Companies that equip warehouses and factories with driverless transport need a low-lift pallet truck that works without a driver. It picks loaded pallets off the floor, carries them along aisles shared with people and sets them down elsewhere. They sell it as part of a larger system, so it must join their fleet control over Wi-Fi, carry their operator screen and be serviced on site with hand tools. Loads stand up to 2.0 m tall, and the truck must find its way while carrying them.

Floors are indoor, dry, level concrete with worn joints. The truck recharges without a person's help, and people near it must be protected to ISO 3691-4. We expect to sell 300 a year and aim at a works cost of €20,000, with little money tied up in tooling.

| Need | Target or limit |
|---|---|
| Payload | 2,000 kg, centred 600 mm from the fork heel |
| Pallets | 1,000 × 1,200 mm, open-bottomed; 800 × 1,200 mm to EN 13698-1 from the open end, openings 100 mm high, 72.5 to 300 mm off the middle |
| Pallet's height above the floor in travel | at least 90 mm |
| Lifting time, laden | at most 6 s |
| Speed, laden, main direction | at least 1.1 m/s |
| Braking distance, laden, dry floor | at most 1.0 m |
| Fall of the load if the lift's supply fails | at most 0.6 m/s (ISO 3691-1) |
| Floor hollows crossed without losing drive | 12 mm |
| Turning radius | at most 1,750 mm |
| Length, width, height | at most 1,950, 1,050, 2,700 mm |
| Mass | at most 650 kg |
| Running time | 8 h at a mean 340 W, 48 V system |
| Screen mount | VESA 75 |

---

## Where 2,000 kg goes
The payload weighs 19.6 kN. A counterbalanced truck would carry it outside its wheels. The length limit leaves 800 mm ahead of the forks, so a counterweight would act about 400 mm from the heel: 2,000 × 600 / 400 = 3,000 kg. The limit is 650 kg, so the load must sit between wheels, with a roller in each fork.

With the drive wheel 350 mm ahead of the heel and the rollers 899 mm behind it, the rollers take 19.6 × 950 / 1,249 = 14.9 kN of payload. With the truck's own share, each takes about 8 kN. The lift raises payload, forks and linkage, about 21.5 kN.

Play in the pallet's openings lets a load sit 22.5 mm off centre, which puts 8 + 19.6 × 22.5 / 370 = 9.2 kN on one roller. One rated 900 kg bears only 8.8. The rollers are therefore rated 1,100 kg, or 10.8 kN. At 40 mm off centre, which leaves 17.5 for uneven goods, one takes 10.1 kN.

## One wheel that drives and steers
Two fixed drive wheels steered by speed difference would be simple. But the rollers cannot swivel, so the truck must turn about a point on their axis, and wheels 1,249 mm ahead of it would skid sideways. One central wheel that turns ±90° avoids this and needs only one traction motor, which helps the cost. Two casters steady the housing.

The wheel is 230 mm across. At 3,000 rpm and 28:1 it runs at 1.29 m/s. Rolling resistance of 2% on 2,580 kg is 506 N, or 58 N m at the wheel; the drive gives 125 N m rated and 375 peak, through a gearbox rated 450. The upright motor stands still on the steering axis, so its cables do not twist.

Turning on the spot scrubs the tyre, at a high friction of 0.6: 0.6 × 6.3 kN × 75 mm / 4 = 71 N m. The 1.27 N m servo through 215:1 gives 273 N m, about 240 after losses. A sealed four-point bearing carries the turning gearbox.

A battery ahead of the drive, even turned to be only 154 mm deep, would make the truck 1,899 mm long and use up most of the slack in length and turning radius. It stands in the left shoulder, with the power electronics in the right.

## Wheel load that follows the payload
Two springs press the wheel down with 2 × 33.7 N/mm × 40 mm = 2.7 kN, and the drive unit weighs 0.8 kN. At a low friction of 0.5 that brakes 2,580 kg from 1.29 m/s in 1.2 m, which misses the target. Springs stiff enough for a 6.3 kN wheel load would lift the empty truck, which weighs 5.7 kN.

So a 20 mm plunger on the lift's oil adds force with the load: 314 mm² × 9 MPa = 2.8 kN. The wheel then bears 6.3 kN laden and the distance falls to 0.7 m. The carrier's two 30 mm rods slide in bushes on the frame, 10 mm up and 20 down.

## Forks that rise level inside a 100 mm opening
Each fork is a folded S355 channel, 180 × 75 mm of 6 mm sheet. Lowered, its top is at 85 mm. It spans 95 to 275 mm from the middle, which leaves 22.5 mm inside and 25 outside in the pallet's opening.

A cylinder in each fork could swing the roller down. At 120 bar and 30 kN it needs a 56 mm bore; with its walls it would nearly fill the 69 mm inside, and heel and tip would have to be metered together. Instead, two levers and two upper links carry the backrest upright, and the levers' cranks push a rod through each fork to a rocker. Heel and tip rise together from one cylinder.

The rod's force is greatest as the pallet leaves the floor: 8 kN × 133 / 35 mm = 30 kN. A plain 25 × 27 mm bar over 894 mm buckles at 91 kN; the short, thinner stud near the heel end lowers that somewhat. Two bushes, each 20 mm in bore and length, bear 30,000 / 800 = 38 MPa.

That thrust returns through the fork 40 mm below its centroid. The load's sag between heel and rocker pivot adds about 8.2 N/mm × 815² / 8 = 0.68 kN m. Together (1.2 + 0.68) kN m on 17.8 cm³ is 106 MPa; tension adds 16. S355 yields at 355; most of the drive frame is S235, and its stresses are still to be worked out. A stud with right- and left-hand threads levels each fork.

With the load 40 mm off centre, one rod bears 10.1 × 133 / 35 = 38 kN. Its bushes then bear 48 MPa and the fork about 155. The pin between rod and rocker bends most: 19.2 kN × 21.5 mm / 785 mm³ = 526 MPa, where quenched and tempered 42CrMo4 yields at 750.

## Oil for the lift
An electric screw could do the lifting, about 540 W, but would not load the drive wheel. A 55 mm cylinder needs 21.5 kN / 2,376 mm² = 90 bar before friction, under a relief valve at 120. The 3.6 L/min pump moves it at 25 mm/s.

A 3.5 mm restrictor sits in the cylinder's own port. If the hose bursts at 90 bar, oil leaves at no more than √(2 × 9 MPa / 870 kg/m³) = 144 m/s, and the load sinks at no more than 144 × 9.6 / 2,376 = 0.58 m/s. Flow losses slow it further. Should the pump run on, the piston uncovers an overflow before the end of its stroke, so pump pressure cannot build up in the plunger and jack up the empty truck.

## Seeing over the load and round the housing
A 2.0 m load rides 105 mm up. The navigation lidar therefore looks out from about 2,350 mm, on a 63.5 mm pole that also carries lamps, horn and screen. Three safety scanners look ahead and along both flanks, 150 mm above the floor. The backrest's lower corners are cut back to clear their view. A 1,000 mm wide pallet rides in that plane, though, and hides the floor beside it from the flank scanners. An 800 mm one that sits 22.5 mm off centre still hides a strip on one side, which widens to 270 mm at its far end. Covers and deck end at least 30 mm from the moving backrest, where ISO 13854 asks 25 for a finger, and soft profiles close the slot.

## Making 300 a year
Laser-cut plate welded in jigs needs no press tools. Base plate, bulkhead and backrest are 20 mm plate; most lugs and ribs are 15. Pin bores are reamed in line after welding, so plates beside them are cut back for the reamer. Shims take up weld distortion at the guide blocks and casters.

Hood and shoulders are vacuum-formed ABS with 1.2 to 1.6° of draft; injection tools this large would weigh on the cost. Pins and guide rods are turned from 42CrMo4, the steering gears hobbed, the guide blocks milled. The acrylic face and aluminium plates are laser cut, and the handheld's holder is sintered PA12. Drives, hydraulics, battery, wheels and sensors are bought.

## Cables and hoses
Most electronics sit on one plate ahead of the bulkhead. One cable crosses to the fork frame in a slack loop and parts at an M12 plug. Leads to the fork tips lie in troughs inside the forks. Three DN5 hoses serve lift, plunger and return. Cables for the pole head run inside the pole.

## Assembly and service
The drive frame gets casters, flank scanners and the complete drive unit, then power pack and cylinder. The fork frame is built with its linkage on the bench and pinned on. Electrics, front scanner, bumper, battery and pole follow, then shoulders and hood. With the truck jacked up, the unbolted drive wheel slides off its hub inside its well and drops out below.

## Check against the brief
- Payload: not fully shown. Rollers, rods, forks and rod pins bear it by static calculation, with a full load up to 40 mm off centre; weld fatigue and the strength of levers, lugs and frames must be worked out before release. Nothing on the truck detects goods stacked further off. The buyer must say whether loads keep to that limit; if not, the truck needs a sensor for it.
- Pallets: met for 800 × 1,200 mm, by the clearances above; the buyer has yet to give the openings of the 1,000 mm one. The lowered rockers clear the floor by only 6.4 mm.
- Pallet's height in travel: met, 105 mm.
- Lifting time: met, 4.8 s.
- Speed: met, 1.29 m/s. No scanner sees the strip behind the forks, so forks-first travel is held to 0.3 m/s.
- Braking: to be tested; calculated at 0.7 m, and 0.9 m with the suspension fully down. The latter leaves the brake only 0.1 s to respond; if it takes longer, the top speed must come down.
- Fall of the load: met by calculation, at most 0.58 m/s before flow losses.
- Hollows: met with the forks raised, 15 mm with the tyre worn to 220 mm. Lowered, a roller 12 mm down in a hollow grounds its rocker. This stays open: the rockers need more clearance, or the buyer flatter floor where pallets stand.
- Turning radius: met, 1,527 mm raised and 1,574 lowered.
- Size: met, 1,745 × 940 × 2,377 mm. The pole makes it tall.
- Mass: met, 580 kg.
- Running time: met by calculation with a new battery; 51.2 V × 60 Ah = 3.07 kWh against 2.72, with little left for ageing. Below 89% of its capacity it misses 8 h, so it must be larger, or the buyer must allow charging within the shift.
- View over a 2.0 m load: met; its top is at 2,105 mm, below the lidar's view.
- Screen: met, VESA 75.
- Fleet control and charging: Wi-Fi and flank contacts are fitted; to be tested on site.
- Service with hand tools: provided for by screwed covers and plugs; to be tested.
- ISO 3691-4: not met yet. A person behind the forks, or close beside a pallet that is 1,000 mm wide or off centre, goes unseen and could be crushed. Safety-rated detectors must cover both areas; their places have to be worked out, and they add cost. The rest is to be tested.
- Cost: not costed; prices and shop hours have to be added up against €20,000. One traction motor, one lift cylinder, laser-cut weldments and formed covers serve it.

I have still to put the added detectors into the model that follows. They hold up its release, as does the strength still to be worked out.

design.py (build123d, millimetres) builds the pieces and their assembly, and ends with product, the parts list, where each made piece names the folder of its shop programs. Its other words: bodies: what moves as one, the first standing still; joins: how the copies of a body hold; joints: a tree, each at 0 in the pose drawn; stops: copies that meet at the end of a range; loops: pins that close a linkage; couples: gears, screws, belts and cables; rolls: how it runs on the floor; springs: their two ends; order: each copy with the way it comes from, and how far; show: about six seconds of the product at work; along: threaded on before the wire is fixed; carries: the load of its use; yearly: how many are made in a year; spec: the ratings, loads, sizes and flows of such a product; drives: what moves each axis; tools: tool points with their payload; unit: two parts of one bought reducer or screw; harnesses: wires and cables with their ends, holds and runs, cut to length. Part 1 of 5:

FILE: design.py
"""Driverless low-lift pallet truck, 2,000 kg. x to the right, y from the face to the fork tips, forks raised."""
import math
from functools import cache

from build123d import *


# Covers: formed ABS
HALF_WIDTH, COVER_WALL, COVER_BACK, COVER_GAP = 440, 4, -52, 1.5  # the backrest stays 30 or more behind covers and deck: a finger needs 25 to ISO 13854
FINGER_GUARD = (15, 28, 12, 2)  # the soft profile that shuts that slot: flange, reach and height of its bulb, wall
HOOD_HALF, HOOD_FRONT, HOOD_BOTTOM, HOOD_TOP = 294, -540, 215, 828
HOOD_CORNER, HOOD_SLOPE, HOOD_BLEND, HOOD_WALL = 60, 45, 10, 5
SHOULDER_INNER, SHOULDER_FRONT, SHOULDER_BOTTOM, SHOULDER_TOP, SHOULDER_EDGE = 287, -500, 83, 718, 35
SHOULDER_DRAFT, HOOD_TAPER = 1.2, 1.6  # draft for the forming tools
VENT_X, VENT_TOP, VENT_PITCH, VENT_ROWS, VENT_SLOT = (329, 374), 636, 12.6, 10, (34, 6.5)
HOOD_SCREW_X, HOOD_SCREW_Z = 170, 247
DECK_SCREWS = [(x, y) for x in (-150, 150) for y in (-190, -105)]
SHOULDER_SCREWS = [(-415, 125), (-195, 205), (-415, 205), (-195, 590)]
SCAN_STEP = (-270, 168, 12)  # cut from each side wall for its scanner: front, top, radius
CHARGER_AT, CHARGER = (-320, 215), (130, 60, 19)
ISOLATOR_AT, ISOLATOR, ISOLATOR_OPENING = (-390, 305), (64, 42), 64
ISOLATOR_SCREWS, ISOLATOR_STUDS = [(-26, -26), (26, 26)], [(-17, 0), (17, 0)]
SOCKET_AT, SOCKET_D = (-310, 450), 16  # the handheld's socket

# Face
PANEL, PANEL_T, PANEL_Z, PANEL_SCREWS = (400, 305, 28), 4, 570, (350, 260)
EYE_X, EYE_RISE, EYE_OUTER, EYE_INNER, EYE_LEG = 118, 50, 56, 36, 36
EYE_BOARD, EYE_BOARD_RISE, EYE_BOARD_HOLES = (140, 124), 6, [(-62, 60), (62, 60), (-62, -48), (62, -48)]
LAMP_PLATE, LAMP_PLATE_T, STANDOFF, BOARD_T = (380, 290, 15), 2, 10, 1.6

# Switch plates; the holes take 22 mm switches to IEC 60947-5-1
SWITCH_AT, SWITCH_PLATE, SWITCH_PLATE_T, SWITCH_HOLE = (354, -260), (92, 230, 5), 2, 22.5
STOP_AT, KNOB_AT, KEY_AT = (0, -75), (-6, 52), (24, 92)

# Drive frame
SLAB, PLATE, WEB, SHEET = 20, 15, 12, 6
FRAME_HALF, FRAME_FRONT, FRAME_BACK, FRAME_CORNER = 420, -565, -45, 145
LEDGE, UNDERSIDE, APRON_T, BUMPER_T, BUMPER_RAIL, BUMPER_PLUG_X = 80, 35, 10, 30, (8, 20, 0.6), 200  # rail: depth, height, barb
BULKHEAD_FRONT, BULKHEAD_SIDE_TOP, BULKHEAD_HALF = -165, 620, 282
BULKHEAD_BACK = BULKHEAD_FRONT + SLAB
DECK_TOP, DECK_HALF, DECK_FRONT, DECK_RIB_X = HOOD_TOP - HOOD_WALL, 235, -215, 121
DECK_UNDER = DECK_TOP - PLATE
BAY_FLOOR, BAY_INNER, BAY_FRONT, LUG_FRONT, SHELF_POST_X = 235, 235, -484, -280, 255
REST_TOP, REST_FRONT = SHOULDER_TOP - COVER_WALL - 1, -385
CHEEK_X = FRAME_HALF - PLATE
SKIRT_HALF, SKIRT_FRONT, SKIRT_TOP, SKIRT_CORNER = 285, -538, 212, 54
SKIRT_LUG_X, SKIRT_LUG, SKIRT_SCREW_PITCH = 125, (80, 48), 50
RAIL_H, WHEEL_WELL, CASTER_WELL = 30, 152, 91  # the drive wheel slides off its hub inside the well and drops out below
BUMPER_SCREW_X, BUMPER_SCREW_Y, BUMPER_SCREW_Z = (-270, -90, 90, 270), (-370, -90), 50
CABLE_HOLES, CABLE_HOLE_D = [(-220, 320), (195, 430)], 40
FLANK_HOLE, HOSE_HOLE, LEAD_HOLE_D = (278, 112), (52, 410), 24

# Forks and backrest
BACKREST_TOP, BACKREST_STEP, BACKREST_CROWN, BACKREST_KNEE = 955, 848, 249, 343
FORK_X, FORK_W, FORK_H, FORK_TOP, FORK_L, FORK_BEND = 185, 180, 75, 205, 1150, 8  # for the open end of an EN 13698-1 pallet, 72.5 to 300 from its middle
TIP_L, TIP_W, NOSE_H, LIFT = 110, 100, 44, 120
FORK_UNDER, CHANNEL_L = FORK_TOP - FORK_H, FORK_L - TIP_L
CONDUIT, CONDUIT_Z, CONDUIT_Y, CROSSBAR_Z = (10, 15, 2), 178, (80, 960), 695  # a trough: width, height, wall; its cable is pressed in over the edge
FORK_INSIDE, FORK_LEAD_AT, FORK_LEAD_D = FORK_X - FORK_W / 2 + SHEET, (118, 183), 17  # the backrest's grommets pass a moulded M8 plug
SENSOR_BOX_AT, SENSOR_BOX, SENSOR_PORTS, SENSOR_BOX_SCREWS = (-370, 385), (30, 100, 20), (-20, 0, 20), [(0, -38), (0, 38)]
PALLET_SENSOR_AT, TIP_SENSOR_Z, TIP_RECESS = (-60, 235), FORK_TOP - SHEET - NOSE_H / 2, 10

# Lift linkage as (y, z): a parallelogram whose cranks push the rockers down
LEVER_PIVOT, LEVER_ARM, CRANK_ARM, TUBE_ARM, LINK_RISE = Vector(-240, 165), Vector(180, 60), Vector(5, -54), Vector(120, 40), 375
ROCKER_PIVOT, ROCKER_ARM, ROCKER_HORN = Vector(815, 146), Vector(84, -103.5), Vector(24, 26)
ROCKER_EYE = (Vector(5, 4), 26)  # round the pivot, set off from the side that nears the floor
HEEL_PIN = LEVER_PIVOT + LEVER_ARM
CRANK_PIN, HORN_PIN, ROLLER_AXLE = HEEL_PIN + CRANK_ARM, ROCKER_PIVOT + ROCKER_HORN, ROCKER_PIVOT + ROCKER_ARM
LINK_PIVOT, LINK_PIN = LEVER_PIVOT + Vector(0, LINK_RISE), HEEL_PIN + Vector(0, LINK_RISE)
CYLINDER_FOOT, CYLINDER_HEAD, CYLINDER_BORE, CYLINDER_D = Vector(-85, 280), Vector(-85, 660), 55, 68
# The upper switch stops the pump. Should it run on, the piston uncovers an overflow to the tank before the ram bottoms, so the oil never has more than the load's pressure
OVERTRAVEL, PISTON_Z, OVERFLOW_D, FEED_PORT_Z, RETURN_PORT = 5, 175, 3, 45, (50, 75)
RESTRICTOR_D, RESTRICTOR_END = 3.5, 10  # in the cylinder's feed port: it slows the load's fall should a hose burst, as ISO 3691-1 asks
EYE_R, LEVER_T, LUG_GAP = 25, 20, 25
HEEL_GAP, LINK_X = LUG_GAP + 2 * WEB, FORK_X + WEB
ROD_L, ROD_T, ROD_H, ROD_EYE, CLEVIS_START, CLEVIS_T, EYE_PLATE_T = (HORN_PIN - CRANK_PIN).length, 25, 27, 16, 52, 8, 10
# A stud with a right-hand and a left-hand thread sets each rod's length by 8 either way: one flat of its hexagon is 0.5, or 2 in the fork's height
STUD_D, STUD_PITCH, STUD_HEX, STUD_RELIEF, STUD_END, STUD_ENGAGED, LOCK_NUT, ROD_BLOCK = 20, 1.5, (24, 14), (17.7, 4), 48, 30, (30, 10), (HEEL_GAP, 30, 40)
STUD_HALF, CLEVIS_END = STUD_HEX[1] / 2 + STUD_END, CLEVIS_START + ROD_BLOCK[2]
STUD_AT = CLEVIS_END - STUD_ENGAGED + STUD_HALF
SOCKET_START = 2 * STUD_AT - CLEVIS_END
ROD_START, ROD_RELIEF = SOCKET_START + ROD_BLOCK[2], (Vector(-27, -35), 50)  # the hollow that passes the pivot pin: from the rod's eye, diameter
ROD_SLOPE, ROCKER_SLOPE = (math.degrees(math.atan2(arm.Y, arm.X)) for arm in (HORN_PIN - CRANK_PIN, ROCKER_ARM))
PIN_D, HEEL_PIN_D, PIVOT_D, PIN_PLAY, PIN_FLOAT, PIN_TAIL, CLIP_T = 20, 25, 25, 0.05, 1.5, 6, 1.2
CLIP_GROOVE, SHIM_D, SHIM_T = {PIN_D: 19, HEEL_PIN_D: 23.9}, {PIN_D: 28, HEEL_PIN_D: 35}, 1.2  # DIN 471, DIN 988
BUSH_WALL, SHORT_BUSH, LONG_BUSH, PRESS = 1.5, 9.5, 20, 0.05  # two long bushes take a rod's 30 kN at 38 MPa, or 38 kN at 48 with the load 40 mm off centre
BUSH_D, HEEL_BUSH_D, PIVOT_BUSH_D = (d + 2 * BUSH_WALL for d in (PIN_D, HEEL_PIN_D, PIVOT_D))
ROCKER_GAP, ROLLER_D, ROLLER_W, TORSION_TUBE, WEB_START, WEB_L = 113, 85, 110, (42, 7), 42, 45
LINK_GRIP, ROCKER_GRIP = LUG_GAP + 2 * PLATE, ROCKER_GAP + 2 * WEB
PINS = {  # diameter, grip, thickness of the head
    "Link": (PIN_D, LINK_GRIP, 3), "Heel": (HEEL_PIN_D, HEEL_GAP + 2 * PLATE, 3), "Crank": (PIN_D, ROD_BLOCK[0] + 2 * CLEVIS_T, 3), "Rocker": (PIN_D, ROCKER_GRIP, 2)}
BOSS_L, KEEPER_SPOT = (FORK_W - ROCKER_GRIP) / 2 - SHEET - 2.5, (6, 2)
KEEPER_ANGLE = 45  # the set screws lean from below toward the heel, on the side of the boss that the pin doesn't load
KEEPER_WAY = [0, -math.sin(math.radians(KEEPER_ANGLE)), -math.cos(math.radians(KEEPER_ANGLE))]
KEEPER_X, GREASE_X = FORK_W / 2 - SHEET - BOSS_L / 2, (ROCKER_GRIP - LONG_BUSH) / 2
NIPPLE_RECESS, NIPPLE_THREAD, GREASE_BORE, GREASE_HOLE = (12, 4), 9, (5, 35), 3
LIFT_SWITCHES = [(-140, LEVER_PIVOT.Y + way * TUBE_ARM.Y) for way in (1, -1)]
PACK_AT, PACK_SCREWS = (355, 370), (110, 40)

# Drive unit and its suspension
STEER_Y, WHEEL_D, WHEEL_W, WHEEL_PCD = -350, 230, 75, 80
MODULE, RING_TEETH, PINION_TEETH, BACKLASH, GEAR_W = 2, 123, 20, 0.1, 25
PINION_X = MODULE * (RING_TEETH + PINION_TEETH) / 2
GEAR_Z, GEAR_BORE, GEAR_RECESS, PINION_BORE, PINION_KEY = 266, 140, 3, 16, (5, 10.3)  # keyway to DIN 6885
SLEW_BORE, SLEW_D, SLEW_H, SLEW_INNER_PCD, SLEW_OUTER_PCD = 70, 180, 25, 104, 160
PILOT_D, PILOT_L = 80, 8  # one bore of the carrier centres the slewing bearing from below and the motor from above
SLEW_Z = GEAR_Z + GEAR_W - GEAR_RECESS
CARRIER_Z, CARRIER_T = SLEW_Z + SLEW_H + 3, 25
CARRIER_TOP = CARRIER_Z + CARRIER_T
LAYSHAFT_X, HELICAL_RATIO, BEVEL_RATIO = 66, 3.5, 8
MOTOR_D, MOTOR_H, MOTOR_PCD, BRAKE_PCD, BRAKE_H, ENCODER_PCD = 150, 200, 176, 112, 50, 72
REDUCER_NECK, REDUCER_SCREWS, REDUCER_H, SERVO_SCREWS = 50, 66, 90, 50
PEG_R, PEG_D, PEG_HOLE, PEG_ANGLE = 106, 12, 11.97, 8
STOP_PEGS = [(way * PEG_R * math.cos(math.radians(PEG_ANGLE)), PEG_R * math.sin(math.radians(PEG_ANGLE))) for way in (-1, 1)]
GUIDE_X, GUIDE_Y, GUIDE_D, GUIDE_SEAT, GUIDE_THREAD, GUIDE_BUSH = 120, -200, 30, 36, 35, 34
BUMP, DROOP = 10, 20  # a tyre worn to 220 still follows a hollow of 15
BLOCK_Z, BLOCK_H, BLOCK_SCREW_X, BLOCK_SHIM = (270, 560), 40, (-88, -46, 46, 88), 2  # chosen shims set both blocks in one plane on the welded bulkhead
BLOCK_BACK = BULKHEAD_FRONT - BLOCK_SHIM - GUIDE_Y
DOWEL_X, DOWEL, DOWEL_PRESS, DOWEL_SLIP = 67, (8, 24), 7.97, 8.1
GUIDE_FOOT, GUIDE_COLLAR = BLOCK_Z[0] - BLOCK_H / 2 - BUMP, BLOCK_Z[0] + BLOCK_H / 2 + DROOP + 0.5
# Bolts in the rods' tops draw the upper block down on the springs and keep them caged, so both blocks meet their dowels free of load
GUIDE_TOP, GUIDE_TAPPED = BLOCK_Z[1] + BLOCK_H / 2 + DROOP, (22, 32)
GUIDE_BOSS_D, GUIDE_BOSS_H, GUIDE_THREAD_TOP, RING_NUT_H, SPRING_Z = 48, 35, 412, 8, 405
GUIDE_BOSS_TOP = CARRIER_TOP + GUIDE_BOSS_H
PLUNGER_D, BOOSTER_MOUTH, BOOSTER_TOP = 20, 380, BLOCK_Z[1] - BLOCK_H / 2  # on the lift's oil: the wheel bears 3.7 kN empty and 6.3 kN laden
SPRING_D, SPRING_WIRE, SPRING_FREE, SPRING_FITTED = 54, 7.5, 175, BLOCK_Z[1] - BLOCK_H / 2 - SPRING_Z
CASTER_X, CASTER_Y, CASTER_H, CASTER_D, CASTER_TRAIL, CASTER_SCREWS = 310, -380, 140, 100, 35, (105, 80)
CASTER_PLATE, CASTER_SHIM, CASTER_SHIMS = (135, 110, 12), 2, 2  # the shims level the welded frame, and come out as the tyre wears
SHELF_Z = CASTER_H + CASTER_SHIMS * CASTER_SHIM

# Pole
POLE_Y, POLE_D, POLE_WALL, POLE_JOINT, POLE_SCREW_Z = -100, 63.5, 4, 1780, 1750
POLE_FLANGE, AERIAL_X, EYE_BOLT_AT = (220, 96, 8), 66, (193, -175)
FLANGE_BOLTS = [(-92, -35), (92, -35), (-92, 35), (-48, 35), (48, 35), (92, 35)]
POLE_FOOT = DECK_TOP + WEB
POLE_TOP, POLE_BORE, SPIGOT, SPIGOT_COLLAR, HEAD_PLATE = 2255, 50, (55, 38, 140), 4, (250, 110, 25)
HEAD_HOUSING, HEAD_H, LIDAR_SCREWS, LAMP_X, LAMP_SCREWS, HEAD_LEAD_Z = (100, 100, 6), 48, 82, 94, 70, 2239  # on the head plate
SOUNDER, SOUNDER_SCREW_X = (56, 40, 26), 33  # on the head's back, above the load
SCREEN, SCREEN_Z, SCREEN_BACK, VESA, SCREEN_KEYS, SCREEN_KEY_PITCH = (320, 196, 38), 1587, -160, 75, 6, 23
SCREEN_LEAD_Z, HOLDER_Z, HOLDER_H, HOLDER_X, HOLDER_SCREWS, HOLDER_PEG, HANDHELD_LEAN = 1470, 1206, 62, 68, (14, 46), 16, 8
HOLDER_D, STRAP, STRAP_Z = 32, (4.8, 1.2), (4, 58)

# Electrics
BATTERY_AT, BATTERY, BATTERY_FOOT, BATTERY_SCREWS = (-324, -313), (154, 246, 390), (92, 284, 4), [(-18, -134), (18, -134)]
SCANNER_Y, FLANK_SCANNER, SCANNER_W, SCANNER_H, SCANNER_PLUG_Z, SCANNER_FEET = -525, (400, -100), 80, 95, 32, [(-28, -16), (28, -16)]
FENDER_X, FENDER_FOOT, FENDER_LEAD, FENDER_TOP = SCANNER_W / 2 + 3, 40, 10, 134  # steel leads each scanner on both sides, under its beam
SCAN_Z, SCAN_SLOT = 150, (450, 30)  # the plane lies under the top of the 200 mm test piece of ISO 3691-4
FAN_X, FAN_Y, FAN_Z, FAN_SCREWS, FAN_FOOT = 352, -462, 580, 71.5, (50, -475)
MOUNT_T, EAR_T, EAR = 8, 3, 12
MOUNT_FACE = BULKHEAD_FRONT - MOUNT_T
MOUNT_SCREWS = [(-262, 735), (-262, 630), (47, 622), (262, 255), (393, 255), (393, 605)]
IO_BOARD_AT, IO_BOARD, IO_BOARD_HOLES, SPACER = (-172, 682), (150, 120), (140, 110), 10
BAR_HALF, BAR_Y, BAR_Z, BAR_T, BAR_H, BAR_SCREW_X = 250, -372, 766, 5, 20, 268
POST_Y, POST_W, POST_TOP, BUSBAR, BUSBAR_T, CABLE_LUG_T = -450, 30, 620, 15, 2, 1
UNITS = {  # on the mounting plate: centre x, z; width, height, depth
    "Computer": (-25, 682, 126, 106, 55), "Router": (92, 682, 76, 106, 40), "Safety controller": (208, 682, 136, 106, 55),
    "Traction drive": (328, 322, 146, 100, 55), "Fuse holder": (259, 432, 44, 60, 55), "Steering drive": (328, 516, 130, 48, 45),
    "Converter": (330, 588, 104, 40, 40), "Main contactor": (305, 432, 44, 60, 55), "Pump contactor": (351, 432, 44, 60, 55), "Pump fuse": (388, 432, 26, 60, 55)}
SOCKETS = {  # on each unit's face: across, up, kind
    "Computer": {"power": (-45, 35, "pluggable 3.81 2"), "io": (-30, 0, "pluggable 3.81 7"), "can": (-40, -35, "pluggable 3.81 3"),
                 "drives": (10, -35, "pluggable 3.81 8"), "lan": (40, 35, "RJ45"), "lidar": (5, 35, "RJ45")},
    "Router": {"power": (-20, -40, "pluggable 3.81 2"), "lan": (-20, 12, "RJ45"), "screen": (20, 12, "RJ45"), "scanner": (-20, -14, "RJ45"),
               "safety": (20, -40, "RJ45"), "aerial1": (-20, 40, "SMA"), "aerial2": (20, 40, "SMA")},
    "Safety controller": {"power": (-46, 42, "pluggable 3.81 4"), "left": (0, 42, "pluggable 3.81 8"), "right": (44, 42, "pluggable 3.81 10"),
                          "scan1": (-46, 21, "pluggable 3.81 8"), "scan": (0, 21, "pluggable 3.81 8"), "scan2": (44, 21, "pluggable 3.81 8"),
                          "sense": (-46, 0, "pluggable 3.81 5"), "speed": (0, 0, "pluggable 3.81 6"), "steer": (44, 0, "pluggable 3.81 8"),
                          "brake": (-46, -21, "pluggable 3.81 6"), "coils": (0, -21, "pluggable 3.81 8"), "drive": (44, -21, "pluggable 3.81 4"),
                          "lan": (-46, -42, "RJ45"), "bumper": (44, -42, "pluggable 3.81 2")},
    "Traction drive": {"plus": (11, 34, "ring M6"), "minus": (52, -25, "ring M6"), "pump": (52, 10, "ring M6"), "u": (-55, 30, "ring M6"), "v": (-55, 0, "ring M6"), "w": (-55, -30, "ring M6"),
                       "motor": (-18, -34, "Micro-Fit 2x4"), "bus": (14, -34, "Micro-Fit 2x2"), "safe": (14, -8, "Micro-Fit 2x2"),
                       "aux": (-24, 20, "pluggable 5.08 2"), "precharge": (-24, -8, "pluggable 5.08 2")},
    "Fuse holder": {"in": (0, 18, "ring M6"), "out": (9, -16, "ring M6"), "tap": (-13, -12, "pluggable 5.08 2")},
    "Pump fuse": {"in": (0, -16, "ring M6"), "out": (0, 18, "ring M6")},
    "Steering drive": {"power": (48, 0, "pluggable 5.08 2"), "motor": (-48, 0, "pluggable 5.08 3"), "encoder": (-15, 0, "Micro-Fit 2x3"),
                       "bus": (15, -11, "Micro-Fit 2x2"), "safe": (15, 11, "Micro-Fit 2x4")},
    "Converter": {"in": (30, 0, "pluggable 5.08 2"), "out": (-32, 0, "pluggable 5.08 4"), "key": (0, 0, "pluggable 3.81 2")},
    "Main contactor": {"in": (-11, -16, "ring M6"), "out": (11, -16, "ring M6"), "coil": (0, 18, "Micro-Fit 2x2")}}
SOCKETS["Pump contactor"] = SOCKETS["Main contactor"]

SIDES = (-1, 1)
CUT = Mode.SUBTRACT
ON_FLOOR = (Align.CENTER, Align.CENTER, Align.MIN)


# ---------------------------------------------------------------- features
def grid(dx, dy, at=(0, 0)):
    return [(at[0] + i * dx / 2, at[1] + j * dy / 2) for i in SIDES for j in SIDES]


def ring(pcd, count, start=0):
    return [(pcd / 2 * math.cos(a), pcd / 2 * math.sin(a)) for a in (math.radians(start + 360 * k / count) for k in range(count))]


def both_halves(half):
    """A symmetric outline from its right half."""
    return [*half, *((-x, y) for x, y in reversed(half))]


def outline(points, radius=0, mode=Mode.ADD):
    """A polygon in the open sketch, its corners rounded."""
    points = [tuple(p)[:2] for p in points]
    if sum(a[0] * b[1] - b[0] * a[1] for a, b in zip(points, points[1:] + points[:1])) < 0:
        points.reverse()
    face = Face(Wire.make_polygon(points))
    add(face.fillet_2d(radius, face.vertices()) if radius else face, mode=mode)


def window(x0, x1, y0, y1, radius=0, mode=CUT):
    outline([(x0, y0), (x1, y0), (x1, y1), (x0, y1)], radius, mode)


def holes(points, d, mode=CUT):
    with Locations(*points):
        Circle(d / 2, mode=mode)


def round_eyes(*eyes):
    """The outline drawn taut round (centre, radius) eyes, which are given anticlockwise."""
    eyes, sides = [(Vector(c), r) for c, r in eyes], []
    for (a, ra), (b, rb) in zip(eyes, eyes[1:] + eyes[:1]):
        out = (b - a).normalized().rotate(Axis.Z, -math.degrees(math.acos((ra - rb) / (b - a).length)))
        sides.append(Edge.make_line(a + out * ra, b + out * rb))
    arcs = [Edge.make_tangent_arc(a @ 1, a % 1, b @ 0) for a, b in zip(sides, sides[1:] + sides[:1])]
    add(Face(Wire([edge for pair in zip(sides, arcs) for edge in pair])))


def strip(points, t, radius):
    """The section of a folded strip: points lie on one face, the metal to their left; radius is the inner one."""
    points = [Vector(p) for p in points]
    lefts = [(b - a).normalized().rotate(Axis.Z, 90) for a, b in zip(points, points[1:])]
    inner = [p + (m + n) * (t / (1 + m.dot(n))) for p, m, n in zip(points, lefts[:1] + lefts, lefts + lefts[-1:])]
    face = Face(Wire.make_polygon(points + inner[::-1]))
    for p, q, m, n in zip(points[1:], inner[1:], lefts, lefts[1:]):
        for corner, r in zip((p, q) if m.cross(n).Z > 0 else (q, p), (radius + t, radius)):
            face = face.fillet_2d(r, [face.vertices().sort_by_distance(corner)[0]])
    add(face)


def block(x0, x1, y0, y1, z0, z1, mode=Mode.ADD):
    with Locations((x0, y0, z0)):
        Box(x1 - x0, y1 - y0, z1 - z0, align=Align.MIN, mode=mode)


def rounds(d, start, end, at=((0, 0),), plane=Plane.XY, mode=Mode.ADD):
    """Bosses, or with CUT bores, along the plane's normal."""
    with Locations(*[plane.location * Pos(u, v, start) for u, v in at]):
        Cylinder(d / 2, end - start, align=ON_FLOOR, mode=mode)


def pad(w, h, radius, start, end, at=(0, 0), plane=Plane.XY, mode=Mode.ADD):
    with BuildSketch(plane.offset(start), mode=Mode.PRIVATE) as sketch, Locations(at):
        RectangleRounded(w, h, radius)
    extrude(sketch.sketch, end - start, mode=mode)


def rim(near, far, z0, z1, back=FRAME_BACK, mode=Mode.ADD):
    """A band round the front and sides of the base, from near to far outside its edge."""
    half, front = HALF_WIDTH + far, FRAME_FRONT - far
    with BuildSketch(Plane.XY.offset(z0), mode=Mode.PRIVATE) as sketch:
        strip([(-half, back), (-half, front), (half, front), (half, back)], far - near, FRAME_CORNER + near)
    extrude(sketch.sketch, z1 - z0, dir=(0, 0, 1), mode=mode)


def hexagon(flats, start, end, mode=Mode.ADD):
    with BuildSketch(Plane.XY.offset(start), mode=Mode.PRIVATE) as sketch:
        RegularPolygon(flats / 2, 6, major_radius=False)
    extrude(sketch.sketch, end - start, mode=mode)


def turned(profile):
    """A body of revolution about z from (diameter, z) corners."""
    with BuildSketch(Plane.XZ, mode=Mode.PRIVATE) as sketch:
        outline([(d / 2, z) for d, z in profile])
    revolve(sketch.sketch, Axis.Z)


def arch(grow=0.0, mode=Mode.ADD):
    """An eye, about the centre of its bow."""
    with BuildSketch(mode=Mode.PRIVATE) as sketch:
        for r, how in ((EYE_OUTER + grow, Mode.ADD), (EYE_INNER - grow, CUT)):
            with Locations((0, -EYE_OUTER)):
                SlotCenterToCenter(2 * EYE_OUTER, 2 * r, rotation=90, mode=how)
        window(-100, 100, -200, -EYE_LEG - grow)
        fillet(sketch.vertices().group_by(Axis.Y)[0], 2 + grow)
    add(sketch.sketch, mode=mode)


def teeth(count):
    """Involute teeth of 20 degrees, the first on +x."""
    pitch, pressure = MODULE * count / 2, math.radians(20)
    base, tip, root = pitch * math.cos(pressure), pitch + MODULE, pitch - 1.25 * MODULE
    involute = lambda a: math.tan(a) - a
    half = lambda r: (math.pi * MODULE / 2 - BACKLASH) / (2 * pitch) + involute(pressure) - involute(math.acos(min(base / r, 1)))
    low, edges = max(base, root), []
    for k in range(count):
        spot = lambda r, way, n=k: Vector(r, 0).rotate(Axis.Z, 360 * n / count + way * math.degrees(half(r)))
        flank = (low, (low + tip) / 2, tip)
        edges += [Edge.make_line(spot(root, -1), spot(low, -1))] if low > root else []
        edges += [Edge.make_three_point_arc(*(spot(r, -1) for r in flank)), Edge.make_three_point_arc(spot(tip, -1), spot(tip, 0), spot(tip, 1)),
                  Edge.make_three_point_arc(*(spot(r, 1) for r in flank[::-1]))]
        edges += [Edge.make_line(spot(low, 1), spot(root, 1))] if low > root else []
        edges.append(Edge.make_line(spot(root, 1), spot(root, -1, k + 1)))
    add(Face(Wire(edges)))


def unit_screws(name):
    """A unit's two ears, one above and one below, about its centre."""
    w, h = UNITS[name][2:4]
    return [(way * max(w / 2 - 18, 0), way * (h + EAR) / 2) for way in SIDES]


def socket_at(unit, name):
    """The mouth of a unit's socket, or the foot of its stud."""
    (x, z, _, _, depth), (u, v, _) = UNITS[unit], SOCKETS[unit][name]
    return Vector(x + u, MOUNT_FACE - depth - 3, z + v)


def on_shoulder(side, at=(0, 0), rise=0.0):
    """A place on a shoulder's top, which falls outward by the draft; at is measured outward and back from the switch plate's centre."""
    return Pos(side * SHOULDER_INNER, SWITCH_AT[1] + at[1], SHOULDER_TOP) * Rot(0, side * SHOULDER_DRAFT, 0) * Pos(side * (SWITCH_AT[0] - SHOULDER_INNER + at[0]), 0, rise)


EYES = [(side * EYE_X, EYE_RISE) for side in SIDES]
EYE_STANDOFFS = [(x + u, y + v) for x, y in EYES for u, v in EYE_BOARD_HOLES]
UNIT_SCREWS = [(unit[0] + u, unit[1] + v) for name, unit in UNITS.items() for u, v in unit_screws(name)]
GUIDE_BUSHES, BLOCK_DOWELS = ([(side * x, z) for z in BLOCK_Z for side in SIDES] for x in (GUIDE_X, DOWEL_X))
GUIDE_SCREWS = [(x, z) for z in BLOCK_Z for x in BLOCK_SCREW_X]
LEAD_HOLES = [(side * FLANK_HOLE[0], FLANK_HOLE[1]) for side in SIDES] + [HOSE_HOLE]
FORK_LEADS = [(side * FORK_LEAD_AT[0], FORK_LEAD_AT[1]) for side in SIDES]
SKIRT_SCREWS = [(side * SKIRT_LUG_X + way * SKIRT_SCREW_PITCH / 2, SKIRT_LUG[1] / 2) for side in SIDES for way in SIDES]
SCANNERS = [Pos(0, SCANNER_Y, LEDGE), *[Pos(side * FLANK_SCANNER[0], FLANK_SCANNER[1], LEDGE) * Rot(0, 0, side * 90) for side in SIDES]]
SCANNER_SCREWS = [tuple((place * Pos(*foot)).position)[:2] for place in SCANNERS for foot in SCANNER_FEET]
SCAN_SILL, SCAN_LINTEL = (SCAN_Z + way * SCAN_SLOT[1] / 2 for way in SIDES)
GUIDE_SEATS = [(side * GUIDE_X, GUIDE_Y - STEER_Y) for side in SIDES]
VENTS = [(x, VENT_TOP - row * VENT_PITCH) for x in VENT_X for row in range(VENT_ROWS)]
FAN_FEET = [(FAN_X + way * FAN_FOOT[0] / 2, FAN_FOOT[1]) for way in SIDES]
FUSE_STUDS, FEED_STUDS = [("Fuse holder", "out"), ("Main contactor", "in")], [("Main contactor", "out"), ("Pump contactor", "in"), ("Traction drive", "plus")]
PUMP_STUDS = [("Pump contactor", "out"), ("Pump fuse", "in")]
BUSBAR_STUDS = FUSE_STUDS + FEED_STUDS + PUMP_STUDS
LUG_STUDS = [(unit, name) for unit in UNITS for name, (_, _, kind) in SOCKETS[unit].items() if kind == "ring M6" and (unit, name) not in BUSBAR_STUDS]
PLATE_NUTS = len(BUSBAR_STUDS + LUG_STUDS)
AERIALS = [(side * AERIAL_X, 0) for side in SIDES]
LAMP_FEET = grid(2 * LAMP_X, LAMP_SCREWS)
CHARGER_SCREWS = [(way * (CHARGER[0] / 2 - 10), 15) for way in SIDES]


# ---------------------------------------------------------------- covers and face
def hood_body(inset=0.0, back=COVER_BACK, bottom=HOOD_BOTTOM):
    """The hood as a solid; it widens a little toward the back, which is its draft."""
    far = back + 100
    flare = lambda y: HOOD_HALF - inset + (y - HOOD_FRONT - HOOD_CORNER) * math.tan(math.radians(HOOD_TAPER))
    with BuildPart() as part:
        with BuildSketch(Plane.XY.offset(bottom)) as plan:
            outline(both_halves([(flare(y), y) for y in (HOOD_FRONT + inset, far)]))
            fillet(plan.vertices().group_by(Axis.Y)[0], HOOD_CORNER - inset)
        extrude(amount=HOOD_TOP - inset - bottom)
        chamfer(part.edges().group_by(Axis.Z)[-1].sort_by(Axis.Y)[:-1], HOOD_SLOPE - inset * (2 - math.sqrt(2)))
        creases = [e for e in part.edges() if abs((e @ 0).Z - (e @ 1).Z) < 0.01 and e.center().Z > SHOULDER_TOP and e.center().Y < back]
        fillet(creases, HOOD_BLEND - inset)
        split(bisect_by=Plane.XZ.offset(-back))
    return part.part


def make_hood():
    with BuildPart() as part:
        add(hood_body())
        add(hood_body(HOOD_WALL, 0, HOOD_BOTTOM - 10), mode=CUT)
        with BuildSketch(Plane.YZ):  # the sides follow the shoulders
            window(SHOULDER_FRONT - COVER_GAP, 100, 0, SHOULDER_TOP + COVER_GAP, SHOULDER_EDGE + COVER_GAP, Mode.ADD)
        extrude(amount=HALF_WIDTH, both=True, mode=CUT)
        with BuildSketch(Plane.XY.offset(HOOD_TOP)):  # open to the back, so that the hood draws off past the pole
            window(-POLE_FLANGE[0] / 2 - 2, POLE_FLANGE[0] / 2 + 2, POLE_Y - POLE_FLANGE[1] / 2 - 2, 0, POLE_FLANGE[2] + 2, Mode.ADD)
            holes([(side * EYE_BOLT_AT[0], EYE_BOLT_AT[1]) for side in SIDES], 33, Mode.ADD)
            holes(DECK_SCREWS, 8, Mode.ADD)
        extrude(amount=-2 * HOOD_WALL, mode=CUT)
        with BuildSketch(Plane.XZ.offset(-HOOD_FRONT)):
            with Locations(*[(x, PANEL_Z + z) for x, z in EYES]):
                arch(2)
            holes(grid(*PANEL_SCREWS, (0, PANEL_Z)) + [(side * HOOD_SCREW_X, HOOD_SCREW_Z) for side in SIDES], 8, Mode.ADD)
        extrude(amount=-2 * HOOD_WALL, mode=CUT)
    return part.part


def shoulder_body(inset=0.0, back=COVER_BACK, bottom=SHOULDER_BOTTOM, inner=SHOULDER_INNER):
    """The right shoulder as a solid, with draft on its front and top."""
    slope = math.tan(math.radians(SHOULDER_DRAFT))
    with BuildPart() as part:
        for x in (inner, HALF_WIDTH - inset):
            fall = inset + (x - SHOULDER_INNER) * slope
            with BuildSketch(Plane.YZ.offset(x)):
                window(SHOULDER_FRONT + fall, back, bottom, SHOULDER_TOP - fall, mode=Mode.ADD)
        loft(ruled=True)
        fillet([e for e in part.edges() if e.center().X > inner + 1 and e.center().Y < back - 1 and e.center().Z > bottom + 1], SHOULDER_EDGE - inset)
    return part.part


@cache
def shoulder_shell():
    with BuildPart() as part:
        add(shoulder_body())
        add(shoulder_body(COVER_WALL, 0, 0, SHOULDER_INNER - 10), mode=CUT)
        with BuildSketch(Plane.XZ.offset(-SHOULDER_FRONT)), Locations(*VENTS):
            SlotOverall(*VENT_SLOT)
        extrude(amount=-3 * COVER_WALL, mode=CUT)
        rounds(SWITCH_HOLE + 1.5, SHOULDER_TOP - 3 * COVER_WALL, SHOULDER_TOP, [(SWITCH_AT[0] + u, SWITCH_AT[1] + v) for u, v in (STOP_AT, KNOB_AT, KEY_AT)], mode=CUT)
        rounds(8, HALF_WIDTH - 2 * COVER_WALL, HALF_WIDTH, SHOULDER_SCREWS, Plane.YZ, CUT)
        with BuildSketch(Plane.YZ.offset(HALF_WIDTH)):
            window(SCAN_STEP[0], 0, 0, *SCAN_STEP[1:], Mode.ADD)
        extrude(amount=-2 * COVER_WALL, mode=CUT)
    return part.part


def make_right_shoulder():
    with BuildPart() as part:
        add(shoulder_shell())
        rounds(SOCKET_D + 0.5, HALF_WIDTH - 2 * COVER_WALL, HALF_WIDTH, [SOCKET_AT], Plane.YZ, CUT)
        rounds(ISOLATOR_OPENING, HALF_WIDTH - 2 * COVER_WALL, HALF_WIDTH, [ISOLATOR_AT], Plane.YZ, CUT)
    return part.part


def make_left_shoulder():
    with BuildPart() as part:
        add(shoulder_shell())
        pad(CHARGER[0] + 4, CHARGER[1] + 4, 8, HALF_WIDTH - 2 * COVER_WALL, HALF_WIDTH, CHARGER_AT, Plane.YZ, CUT)
        mirror(about=Plane.YZ, mode=Mode.REPLACE)
    return part.part


def make_face_panel():
    with BuildPart() as part:
        with BuildSketch():
            RectangleRounded(*PANEL)
            with Locations(*EYES):
                arch(mode=CUT)
            holes(grid(*PANEL_SCREWS), 7.5)
        extrude(amount=PANEL_T)
    return part.part


def make_eye_diffuser():
    with BuildPart() as part:
        with BuildSketch():
            arch(-0.12)
        extrude(amount=PANEL_T)
    return part.part


def make_lamp_plate():
    with BuildPart() as part:
        with BuildSketch():
            RectangleRounded(*LAMP_PLATE)
            with Locations(*EYES):
                arch(2, CUT)
            window(-150, 150, -115, -25, 15)
            holes(grid(*PANEL_SCREWS), 8.75)
            holes(EYE_STANDOFFS, 4.2)
        extrude(amount=LAMP_PLATE_T)
    return part.part


def make_switch_plate():
    with BuildPart() as part:
        with BuildSketch():
            RectangleRounded(*SWITCH_PLATE)
            holes([STOP_AT, KNOB_AT, KEY_AT], SWITCH_HOLE)
        extrude(amount=SWITCH_PLATE_T)
    return part.part


# ---------------------------------------------------------------- drive frame
def make_base_plate():
    with BuildPart() as part:
        with BuildSketch() as plan:
            window(-HALF_WIDTH, HALF_WIDTH, FRAME_FRONT, FRAME_BACK, mode=Mode.ADD)
            fillet(plan.vertices().group_by(Axis.Y)[0], FRAME_CORNER)
            window(-295, 295, BULKHEAD_BACK + 12, 50, 20)  # the fork heel sinks in here
            window(BUMPER_PLUG_X - 18, BUMPER_PLUG_X + 18, FRAME_FRONT - 20, FRAME_FRONT + 62, 10)  # the bumper's plug
            holes([(0, STEER_Y)], 2 * WHEEL_WELL)
            holes([(side * CASTER_X, CASTER_Y) for side in SIDES], 2 * CASTER_WELL)
            holes(SCANNER_SCREWS, 5.5)
        extrude(amount=SLAB)
    return part.part


def make_apron():
    with BuildPart() as part:
        rim(-APRON_T, 0, 0, LEDGE - SLAB - UNDERSIDE)
        height = BUMPER_SCREW_Z - UNDERSIDE
        rounds(6, 0, -FRAME_FRONT, [(x, height) for x in BUMPER_SCREW_X], Plane.XZ, CUT)
        rounds(6, -HALF_WIDTH, HALF_WIDTH, [(y, height) for y in BUMPER_SCREW_Y], Plane.YZ, CUT)
    return part.part


def make_skirt():
    with BuildPart() as part:
        with BuildSketch():
            back = SKIRT_FRONT + SKIRT_CORNER + 8
            strip([(-SKIRT_HALF, back), (-SKIRT_HALF, SKIRT_FRONT), (SKIRT_HALF, SKIRT_FRONT), (SKIRT_HALF, back)], SHEET, SKIRT_CORNER - SHEET)
        extrude(amount=SKIRT_TOP - LEDGE)
        stem, half, sill, lintel = FENDER_X + WEB + 8, SCAN_SLOT[0] / 2, SCAN_SILL - LEDGE, SCAN_LINTEL - LEDGE
        with BuildSketch(Plane.XZ.offset(-SKIRT_FRONT)):  # open to the scanner, its guards and its beam
            outline(both_halves([(stem, -20), (stem, sill), (half, sill), (half, lintel), (SCANNER_W / 2, lintel), (SCANNER_W / 2, SCANNER_H + 4)]), 6)
            holes(SKIRT_SCREWS, 6.6, Mode.ADD)
        extrude(amount=-SHEET, mode=CUT)
    return part.part


def make_skirt_lug():
    with BuildPart() as part:
        with BuildSketch():
            Rectangle(*SKIRT_LUG)
            holes([(way * SKIRT_SCREW_PITCH / 2, 0) for way in SIDES], 6)
        extrude(amount=WEB)
    return part.part


def fender(edge):
    """The nose of a scanner's guard, which stands out over the bumper from the base's edge."""
    return [(edge, LEDGE), (edge + FENDER_LEAD, LEDGE + FENDER_LEAD), (edge + FENDER_LEAD, FENDER_TOP - FENDER_LEAD), (edge, FENDER_TOP)]


def make_scanner_guard():
    with BuildPart() as part:
        with BuildSketch() as side:
            outline([(-FENDER_FOOT, LEDGE), *fender(0), (-FENDER_FOOT, FENDER_TOP)])
            fillet(side.vertices().group_by(Axis.X)[-1], FENDER_LEAD)
        extrude(amount=WEB)
    return part.part


def make_bulkhead():
    with BuildPart() as part:
        with BuildSketch() as face:
            outline(both_halves([*fender(HALF_WIDTH), (FRAME_HALF, FENDER_TOP), (FRAME_HALF, BULKHEAD_SIDE_TOP), (BULKHEAD_HALF, BULKHEAD_SIDE_TOP), (BULKHEAD_HALF, 780), (DECK_HALF, DECK_UNDER)]))
            fillet([v for v in face.vertices() if abs(v.X) > HALF_WIDTH + 1], FENDER_LEAD)
            window(-90, 90, 752, DECK_UNDER + 30, 12)  # the pole's cables
            for side in SIDES:
                window(side * FORK_X - LUG_GAP / 2, side * FORK_X + LUG_GAP / 2, 95, 235, 4)
                window(side * LINK_X - LUG_GAP / 2, side * LINK_X + LUG_GAP / 2, LINK_PIVOT.Y - 60, LINK_PIVOT.Y + 64, 4)
                window(side * CHEEK_X, side * HALF_WIDTH, FENDER_TOP, SCAN_LINTEL, 4)  # a flank scanner's beam
            holes(CABLE_HOLES, CABLE_HOLE_D)
            holes(LEAD_HOLES, LEAD_HOLE_D)
            holes(GUIDE_SCREWS, 11)
            holes(BLOCK_DOWELS, DOWEL_SLIP)
            holes(grid(*PACK_SCREWS, PACK_AT), 8)
            holes(MOUNT_SCREWS + [(side * BAR_SCREW_X, BAR_Z) for side in SIDES], 6)
            holes(LIFT_SWITCHES, 12)
        extrude(amount=SLAB)
    return part.part


def make_deck():
    with BuildPart() as part:
        with BuildSketch():
            window(-DECK_HALF, DECK_HALF, DECK_FRONT, COVER_BACK, 10, Mode.ADD)
            holes([(0, POLE_Y)], POLE_BORE)
            holes([(x, POLE_Y) for x, _ in AERIALS], 20)
            holes([(x, POLE_Y + y) for x, y in FLANGE_BOLTS], 10)
            holes([(side * EYE_BOLT_AT[0], EYE_BOLT_AT[1]) for side in SIDES], 12)
            holes(DECK_SCREWS, 6)
        extrude(amount=PLATE)
    return part.part


def make_deck_rib():
    with BuildPart() as part:
        with BuildSketch():
            outline([(0, 0), (90, 0), (90, -20), (20, -90), (0, -90)])
        extrude(amount=WEB)
    return part.part


def make_cheek():
    with BuildPart() as part:
        neck, ear = LINK_PIVOT.X + 30, ISOLATOR_AT[1] + 40  # the neck stays behind the reamer of the link lugs
        with BuildSketch():
            outline([(BULKHEAD_FRONT, LEDGE), (BULKHEAD_FRONT, BULKHEAD_SIDE_TOP), (neck, BULKHEAD_SIDE_TOP), (neck, 500), (-290, 255), (-340, 255), (-350, ear), (-435, ear), (-435, LEDGE)])
            window(BULKHEAD_FRONT - 28, BULKHEAD_BACK, FENDER_TOP, SCAN_LINTEL, 4)  # a flank scanner's beam
            holes([CHARGER_AT, LEVER_PIVOT], 32)  # for the charging cable, and to put in the lever's pin
            holes([(CHARGER_AT[0] + y, CHARGER_AT[1] + z) for y, z in CHARGER_SCREWS], 6)
            holes([ISOLATOR_AT], 40)
            holes([(ISOLATOR_AT[0] + y, ISOLATOR_AT[1] + z) for y, z in ISOLATOR_SCREWS], 6.6)
        extrude(amount=PLATE)
    return part.part


def make_shoulder_rest():  # takes the blow on the stop button
    with BuildPart() as part:
        with BuildSketch():
            window(REST_FRONT, BULKHEAD_BACK, REST_TOP - 25, REST_TOP, 4, Mode.ADD)
        extrude(amount=PLATE)
    return part.part


def make_cover_boss():
    with BuildPart() as part:
        rounds(20, 0, HALF_WIDTH - COVER_WALL - FRAME_HALF)
        Hole(3)
    return part.part


def make_lever_lug():
    with BuildPart() as part:
        with BuildSketch():
            window(LUG_FRONT, BULKHEAD_FRONT, LEDGE, BAY_FLOOR, mode=Mode.ADD)
            holes([LEVER_PIVOT], PIN_D)
        extrude(amount=PLATE)
    return part.part


def lug(reach, half):
    """A pin's eye at the origin, on a foot at x = reach."""
    round_eyes(((0, 0), EYE_R), ((reach + half, 0), half))
    window(reach, reach + 3 * half, -2 * half, 2 * half)
    Circle(PIN_D / 2, mode=CUT)


def make_link_lug():
    with BuildPart() as part:
        with BuildSketch():
            lug(BULKHEAD_FRONT - LINK_PIVOT.X, 60)
        extrude(amount=PLATE)
    return part.part


def make_cylinder_lug():
    with BuildPart() as part:
        with BuildSketch():
            reach = BULKHEAD_BACK - CYLINDER_FOOT.X
            outline([(reach, -48), (0, -EYE_R), (0, EYE_R), (-38, EYE_R), (-45, 100), (reach, 100)])
            Circle(EYE_R)
            Circle(PIN_D / 2, mode=CUT)
        extrude(amount=PLATE)
    return part.part


def make_caster_shelf():
    with BuildPart() as part:
        with BuildSketch():
            window(FORK_X + LUG_GAP / 2 - CASTER_X, CHEEK_X - CASTER_X, BAY_FRONT + WEB - CASTER_Y, LUG_FRONT - CASTER_Y, mode=Mode.ADD)
            holes(grid(*CASTER_SCREWS), 10)
        extrude(amount=PLATE)
    return part.part


def make_caster_shim():
    with BuildPart() as part:
        with BuildSketch():
            RectangleRounded(*CASTER_PLATE)
            holes(grid(*CASTER_SCREWS), 11)
        extrude(amount=CASTER_SHIM)
    return part.part


def make_shelf_post():
    with BuildPart() as part:
        with BuildSketch():
            window(-20, 20, LEDGE, BAY_FLOOR, mode=Mode.ADD)
        extrude(amount=WEB)
    return part.part


def make_bay_floor():
    with BuildPart() as part:
        with BuildSketch():
            window(BAY_INNER, CHEEK_X, BAY_FRONT, BULKHEAD_FRONT, mode=Mode.ADD)
            holes([(x - BATTERY_AT[0], y + BATTERY_AT[1]) for x, y in BATTERY_SCREWS], 6)
            holes(FAN_FEET, 4)
        extrude(amount=SHEET)
    return part.part


def make_front_rail():
    with BuildPart() as part:
        front = HOOD_FRONT + HOOD_WALL
        with BuildSketch():
            strip([(-BAY_INNER, -440), (-BAY_INNER, front), (BAY_INNER, front), (BAY_INNER, -440)], SHEET, FORK_BEND)
        extrude(amount=RAIL_H / 2, both=True)
        rounds(6, 0, -front, [(side * HOOD_SCREW_X, 0) for side in SIDES], Plane.XZ, CUT)
    return part.part


def make_battery_keeper():  # the battery's foot slides under it
    with BuildPart() as part:
        with BuildSketch():
            window(-40, 40, -20, 0, mode=Mode.ADD)
        extrude(amount=SHEET)
    return part.part


# ---------------------------------------------------------------- fork frame
def make_backrest():
    with BuildPart() as part:
        with BuildSketch():
            foot = [(355, FORK_UNDER), (400, 175), (400, 300), (HALF_WIDTH, 340)]  # the flank scanners look past it
            outline(both_halves([*foot, (HALF_WIDTH, BACKREST_STEP), (BACKREST_KNEE, BACKREST_STEP), (BACKREST_CROWN, BACKREST_TOP)]), 28)
            for side in SIDES:  # the push rods pass here
                window(side * FORK_X - 37, side * FORK_X + 37, 100, FORK_TOP - SHEET, 4)
            holes(FORK_LEADS, FORK_LEAD_D)
            holes([Vector(SENSOR_BOX_AT) + at for at in SENSOR_BOX_SCREWS], 4)
            holes([PALLET_SENSOR_AT], 18)
        extrude(amount=SLAB)
    return part.part


def make_fork():
    with BuildPart() as part:
        with BuildSketch(Plane.XZ):
            strip([(FORK_W / 2, -FORK_H), (FORK_W / 2, 0), (-FORK_W / 2, 0), (-FORK_W / 2, -FORK_H)], SHEET, FORK_BEND)
        extrude(amount=-CHANNEL_L)
        with BuildSketch(Plane.YZ):
            outline([(CHANNEL_L - 50, -FORK_H), (CHANNEL_L, -FORK_H), (CHANNEL_L, -SHEET - NOSE_H)])
            holes([ROCKER_PIVOT - Vector(0, FORK_TOP)], PIVOT_D, Mode.ADD)
        extrude(amount=FORK_W, both=True, mode=CUT)
        pad(ROLLER_W + 5, 70, 6, -SHEET, 0, (0, 947), mode=CUT)  # the roller rises into this window
    return part.part


def make_tip_plate():
    with BuildPart() as part:
        with BuildSketch() as plan:
            outline(both_halves([(FORK_W / 2, 0), (TIP_W / 2, TIP_L)]))
            fillet(plan.vertices().group_by(Axis.Y)[-1], FORK_BEND + SHEET)
        extrude(amount=SHEET)
    return part.part


def make_tip_guard():
    with BuildPart() as part:
        slant = math.atan2(FORK_W - TIP_W, 2 * TIP_L)
        start = SHEET * math.sin(slant)  # its ends butt on the fork's webs and leave a V for the weld
        heel = FORK_W / 2 - start * math.tan(slant)
        with BuildSketch():
            strip([(heel, start), (TIP_W / 2, TIP_L), (-TIP_W / 2, TIP_L), (-heel, start)], SHEET, FORK_BEND)
        extrude(amount=NOSE_H / 2, both=True)
        rounds(20, -TIP_L, 0, plane=Plane.XZ, mode=CUT)
    return part.part


def make_sensor_plate():
    with BuildPart() as part:
        with BuildSketch():
            Rectangle(44, 36)
            Circle(9, mode=CUT)
        extrude(amount=WEB)
    return part.part


def make_pivot_boss():
    with BuildPart() as part:
        add(tube(PIVOT_D + 2 * SHEET, SHEET, BOSS_L))
        rounds(5, 0, PIVOT_D, [(0, BOSS_L / 2)], Plane.XZ, CUT)
    return part.part

def make_conduit():
    with BuildPart() as part:
        with BuildSketch():
            width, height, wall = CONDUIT
            strip([(0, 0), (width, 0), (width, height)], wall, wall)
        extrude(amount=(CONDUIT_Y[1] - CONDUIT_Y[0]) / 2, both=True)
    return part.part


def make_heel_rib():
    with BuildPart() as part:
        front, foot, brow = HEEL_PIN.X - EYE_R, HEEL_PIN.Y - EYE_R, LINK_PIN.Y + EYE_R
        neck = CYLINDER_HEAD.X + 35  # stays behind the reamer of the head ribs
        with BuildSketch() as side:
            outline([(front, foot), (-SLAB, foot), (-SLAB, CROSSBAR_Z), (neck, CROSSBAR_Z), (neck, brow), (front, brow)])
            fillet(side.vertices().group_by(Axis.X)[0], EYE_R)
            fillet(side.vertices().sort_by_distance((neck, brow))[0], 8)
            holes([HEEL_PIN], HEEL_PIN_D)
            holes([LINK_PIN], PIN_D)
        extrude(amount=PLATE)
    return part.part


def make_inner_rib():
    with BuildPart() as part:
        front, foot = HEEL_PIN.X - EYE_R, HEEL_PIN.Y - EYE_R
        with BuildSketch() as side:
            outline([(front, foot), (-SLAB, foot), (-SLAB, 480), (-35, 480), (front, 270)])
            fillet(side.vertices().group_by(Axis.X)[0].sort_by(Axis.Y)[0], EYE_R)
            holes([HEEL_PIN], HEEL_PIN_D)
        extrude(amount=PLATE)
    return part.part


def make_backrest_lug():
    with BuildPart() as part:
        with BuildSketch():
            lug(-SLAB - LINK_PIN.X, 45)
        extrude(amount=PLATE)
    return part.part


def make_head_rib():
    with BuildPart() as part:
        front, under = CYLINDER_HEAD.X - EYE_R, CYLINDER_HEAD.Y - EYE_R
        with BuildSketch() as side:
            outline([(-SLAB, 260), (-SLAB, CROSSBAR_Z), (front, CROSSBAR_Z), (front, under), (-48, under), (-48, 440), (-35, 260)])
            fillet(side.vertices().filter_by_position(Axis.Y, under, under), 12)
            holes([CYLINDER_HEAD], PIN_D)
        extrude(amount=PLATE)
    return part.part


def make_crossbar():
    with BuildPart() as part:
        with BuildSketch():
            outline(both_halves([(FORK_X + 50, -SLAB), (FORK_X + 50, HEEL_PIN.X), (60, CYLINDER_HEAD.X - EYE_R)]))
        extrude(amount=PLATE)
    return part.part


def make_heel_gusset():
    with BuildPart() as part:
        with BuildSketch():
            outline([(-SLAB, FORK_UNDER), (-SLAB, 430), (-32, 430), (-40, 250), (-40, FORK_UNDER)])
        extrude(amount=WEB)
    return part.part


# ---------------------------------------------------------------- lift linkage
def make_lift_lever():
    with BuildPart() as part:
        with BuildSketch():
            round_eyes(((0, 0), 22), (LEVER_ARM, 34))
            round_eyes((LEVER_ARM + CRANK_ARM, 21), (LEVER_ARM - Vector(3, 6), 32))
            holes([(0, 0), LEVER_ARM + CRANK_ARM], BUSH_D)
            holes([LEVER_ARM], HEEL_BUSH_D)
            holes([TUBE_ARM], 6.6)  # vents the torsion tube
        extrude(amount=LEVER_T)
    return part.part


def make_lever_doubler():  # one on each face of a lever seats the long bushes
    with BuildPart() as part:
        with BuildSketch():
            round_eyes((CRANK_ARM, 17), ((0, 0), 25))
            Circle(HEEL_BUSH_D / 2, mode=CUT)
            holes([CRANK_ARM], BUSH_D)
        extrude(amount=WEB)
    return part.part


def tube(d, wall, length):
    with BuildPart() as part:
        with BuildSketch():
            Circle(d / 2)
            Circle(d / 2 - wall, mode=CUT)
        extrude(amount=length)
    return part.part


def make_torsion_tube():
    return tube(*TORSION_TUBE, 2 * FORK_X - LEVER_T)


def make_upper_link():
    with BuildPart() as part:
        with BuildSketch():
            round_eyes(((0, 0), 22), (LEVER_ARM, 22))
            holes([(0, 0), LEVER_ARM], BUSH_D)
        extrude(amount=LEVER_T)
    return part.part


def make_push_rod():
    with BuildPart() as part:
        with BuildSketch():
            window(ROD_START, ROD_L, -ROD_H / 2, ROD_H / 2, mode=Mode.ADD)
            holes([(ROD_L, 0)], 2 * ROD_EYE, Mode.ADD)
            holes([(ROD_L, 0)], BUSH_D)
            holes([ROD_RELIEF[0] + (ROD_L, 0)], ROD_RELIEF[1])
        extrude(amount=ROD_T)
    return part.part


def make_eye_plate():  # one on each face of a push rod seats the long bushes
    with BuildPart() as part:
        with BuildSketch():
            round_eyes(((0, 0), ROD_EYE), ((-70, 0), 8))
            Circle(BUSH_D / 2, mode=CUT)
            holes([ROD_RELIEF[0]], ROD_RELIEF[1])
        extrude(amount=EYE_PLATE_T)
    return part.part


def rod_block():
    with BuildPart() as part:
        with BuildSketch():
            Rectangle(*ROD_BLOCK[:2])
            Circle(STUD_D / 2, mode=CUT)
        extrude(amount=ROD_BLOCK[2])
    return part.part


def make_clevis_block():  # right-hand thread
    return rod_block()


def make_rod_socket():  # left-hand thread
    return rod_block()


def make_adjusting_stud():  # left-hand thread above
    (root, width), shoulder = STUD_RELIEF, STUD_HEX[1] / 2
    half = [(root, shoulder + width), (STUD_D, shoulder + width), (STUD_D, STUD_HALF - STUD_PITCH), (STUD_D - 2 * STUD_PITCH, STUD_HALF), (0, STUD_HALF)]
    with BuildPart() as part:
        turned([(d, -z) for d, z in reversed(half)] + half)
        hexagon(STUD_HEX[0], -shoulder, shoulder)
    return part.part


def make_clevis_plate():
    with BuildPart() as part:
        with BuildSketch():
            round_eyes(((0, 0), ROD_EYE), ((CLEVIS_END - 14, 0), 9))
            Circle(PIN_D / 2, mode=CUT)
        extrude(amount=CLEVIS_T)
    return part.part


def make_rocker_arm():
    with BuildPart() as part:
        with BuildSketch():
            round_eyes(ROCKER_EYE, (ROCKER_ARM, 20), (ROCKER_HORN, ROD_EYE))
            Circle(PIVOT_BUSH_D / 2, mode=CUT)
            holes([ROCKER_ARM, ROCKER_HORN], PIN_D)
        extrude(amount=WEB)
    return part.part


def make_rocker_web():
    with BuildPart() as part:
        with BuildSketch():
            Rectangle(ROCKER_GAP, WEB_L)
        extrude(amount=SLAB)
    return part.part


def make_horn_plate():  # two on each arm hold the pin close beside the push rod
    with BuildPart() as part:
        with BuildSketch():
            round_eyes(ROCKER_EYE, (ROCKER_ARM, 20), (ROCKER_HORN, ROD_EYE))
            with Locations(Rot(0, 0, ROCKER_SLOPE)):
                window(WEB_START, 200, -50, 50)
            Circle(PIVOT_BUSH_D / 2, mode=CUT)
            holes([ROCKER_HORN], PIN_D)
        extrude(amount=PLATE)
    return part.part


def pin_profile(name):
    """A headed pin from the underside of its head; a chosen shim before the circlip takes up the tolerance of welded lugs."""
    size, grip, thick = PINS[name]
    head, d, root, groove, end = size + 6, size - PIN_PLAY, CLIP_GROOVE[size], grip + PIN_FLOAT, grip + PIN_TAIL
    return [(0, -thick), (head - 1, -thick), (head, 0.5 - thick), (head, 0), (d, 0), (d, groove), (root, groove),
            (root, groove + 1.3), (d, groove + 1.3), (d, end - 1), (d - 2, end), (0, end)]


def headed_pin(name):
    with BuildPart() as part:
        turned(pin_profile(name))
    return part.part


def make_link_pin():
    return headed_pin("Link")


def make_heel_pin():
    return headed_pin("Heel")


def make_crank_pin():
    return headed_pin("Crank")


def make_rocker_pin():
    return headed_pin("Rocker")


def make_pivot_pin():  # flush with the fork's sides; the set screws' spots keep its grease holes on the neutral axis
    d, end = PIVOT_D - PIN_PLAY, FORK_W / 2
    floor, bottom = end - NIPPLE_RECESS[1], end - GREASE_BORE[1]
    half = [(d, end - 2), (d - 2, end), (NIPPLE_RECESS[0], end), (NIPPLE_RECESS[0], floor), (6, floor), (6, floor - NIPPLE_THREAD),
            (GREASE_BORE[0], floor - NIPPLE_THREAD), (GREASE_BORE[0], bottom), (0, bottom)]
    with BuildPart() as part:
        turned([(dia, -z) for dia, z in reversed(half)] + half)
        rounds(KEEPER_SPOT[0], PIVOT_D / 2 - KEEPER_SPOT[1], PIVOT_D, [(0, way * KEEPER_X) for way in SIDES], Plane.XZ, CUT)
        rounds(GREASE_HOLE, 0, PIVOT_D, [(0, way * GREASE_X) for way in SIDES], Plane.XZ.rotated((0, 0, KEEPER_ANGLE)), CUT)
    return part.part


# ---------------------------------------------------------------- drive unit
def make_carrier():
    with BuildPart() as part:
        with BuildSketch():
            round_eyes(((0, -20), 105), ((PINION_X + 22, -25), 22), ((PINION_X + 22, 25), 22), (GUIDE_SEATS[1], 30), (GUIDE_SEATS[0], 30))
            Circle(PILOT_D / 2, mode=CUT)
            holes([(0, GUIDE_Y - STEER_Y)], 10)
            holes([(PINION_X, 0)], REDUCER_NECK)
            holes(GUIDE_SEATS, GUIDE_SEAT)
            holes(ring(MOTOR_PCD, 6), 8)
            holes(grid(REDUCER_SCREWS, REDUCER_SCREWS, (PINION_X, 0)), 6)
            holes(STOP_PEGS, PEG_HOLE)
            holes([(0, -PEG_R)], 12)
        extrude(amount=CARRIER_T)
        with Locations(*[(x, y, CARRIER_T) for x, y in ring(SLEW_INNER_PCD, 8)]):
            CounterBoreHole(4.5, 7.5, 9)
    return part.part
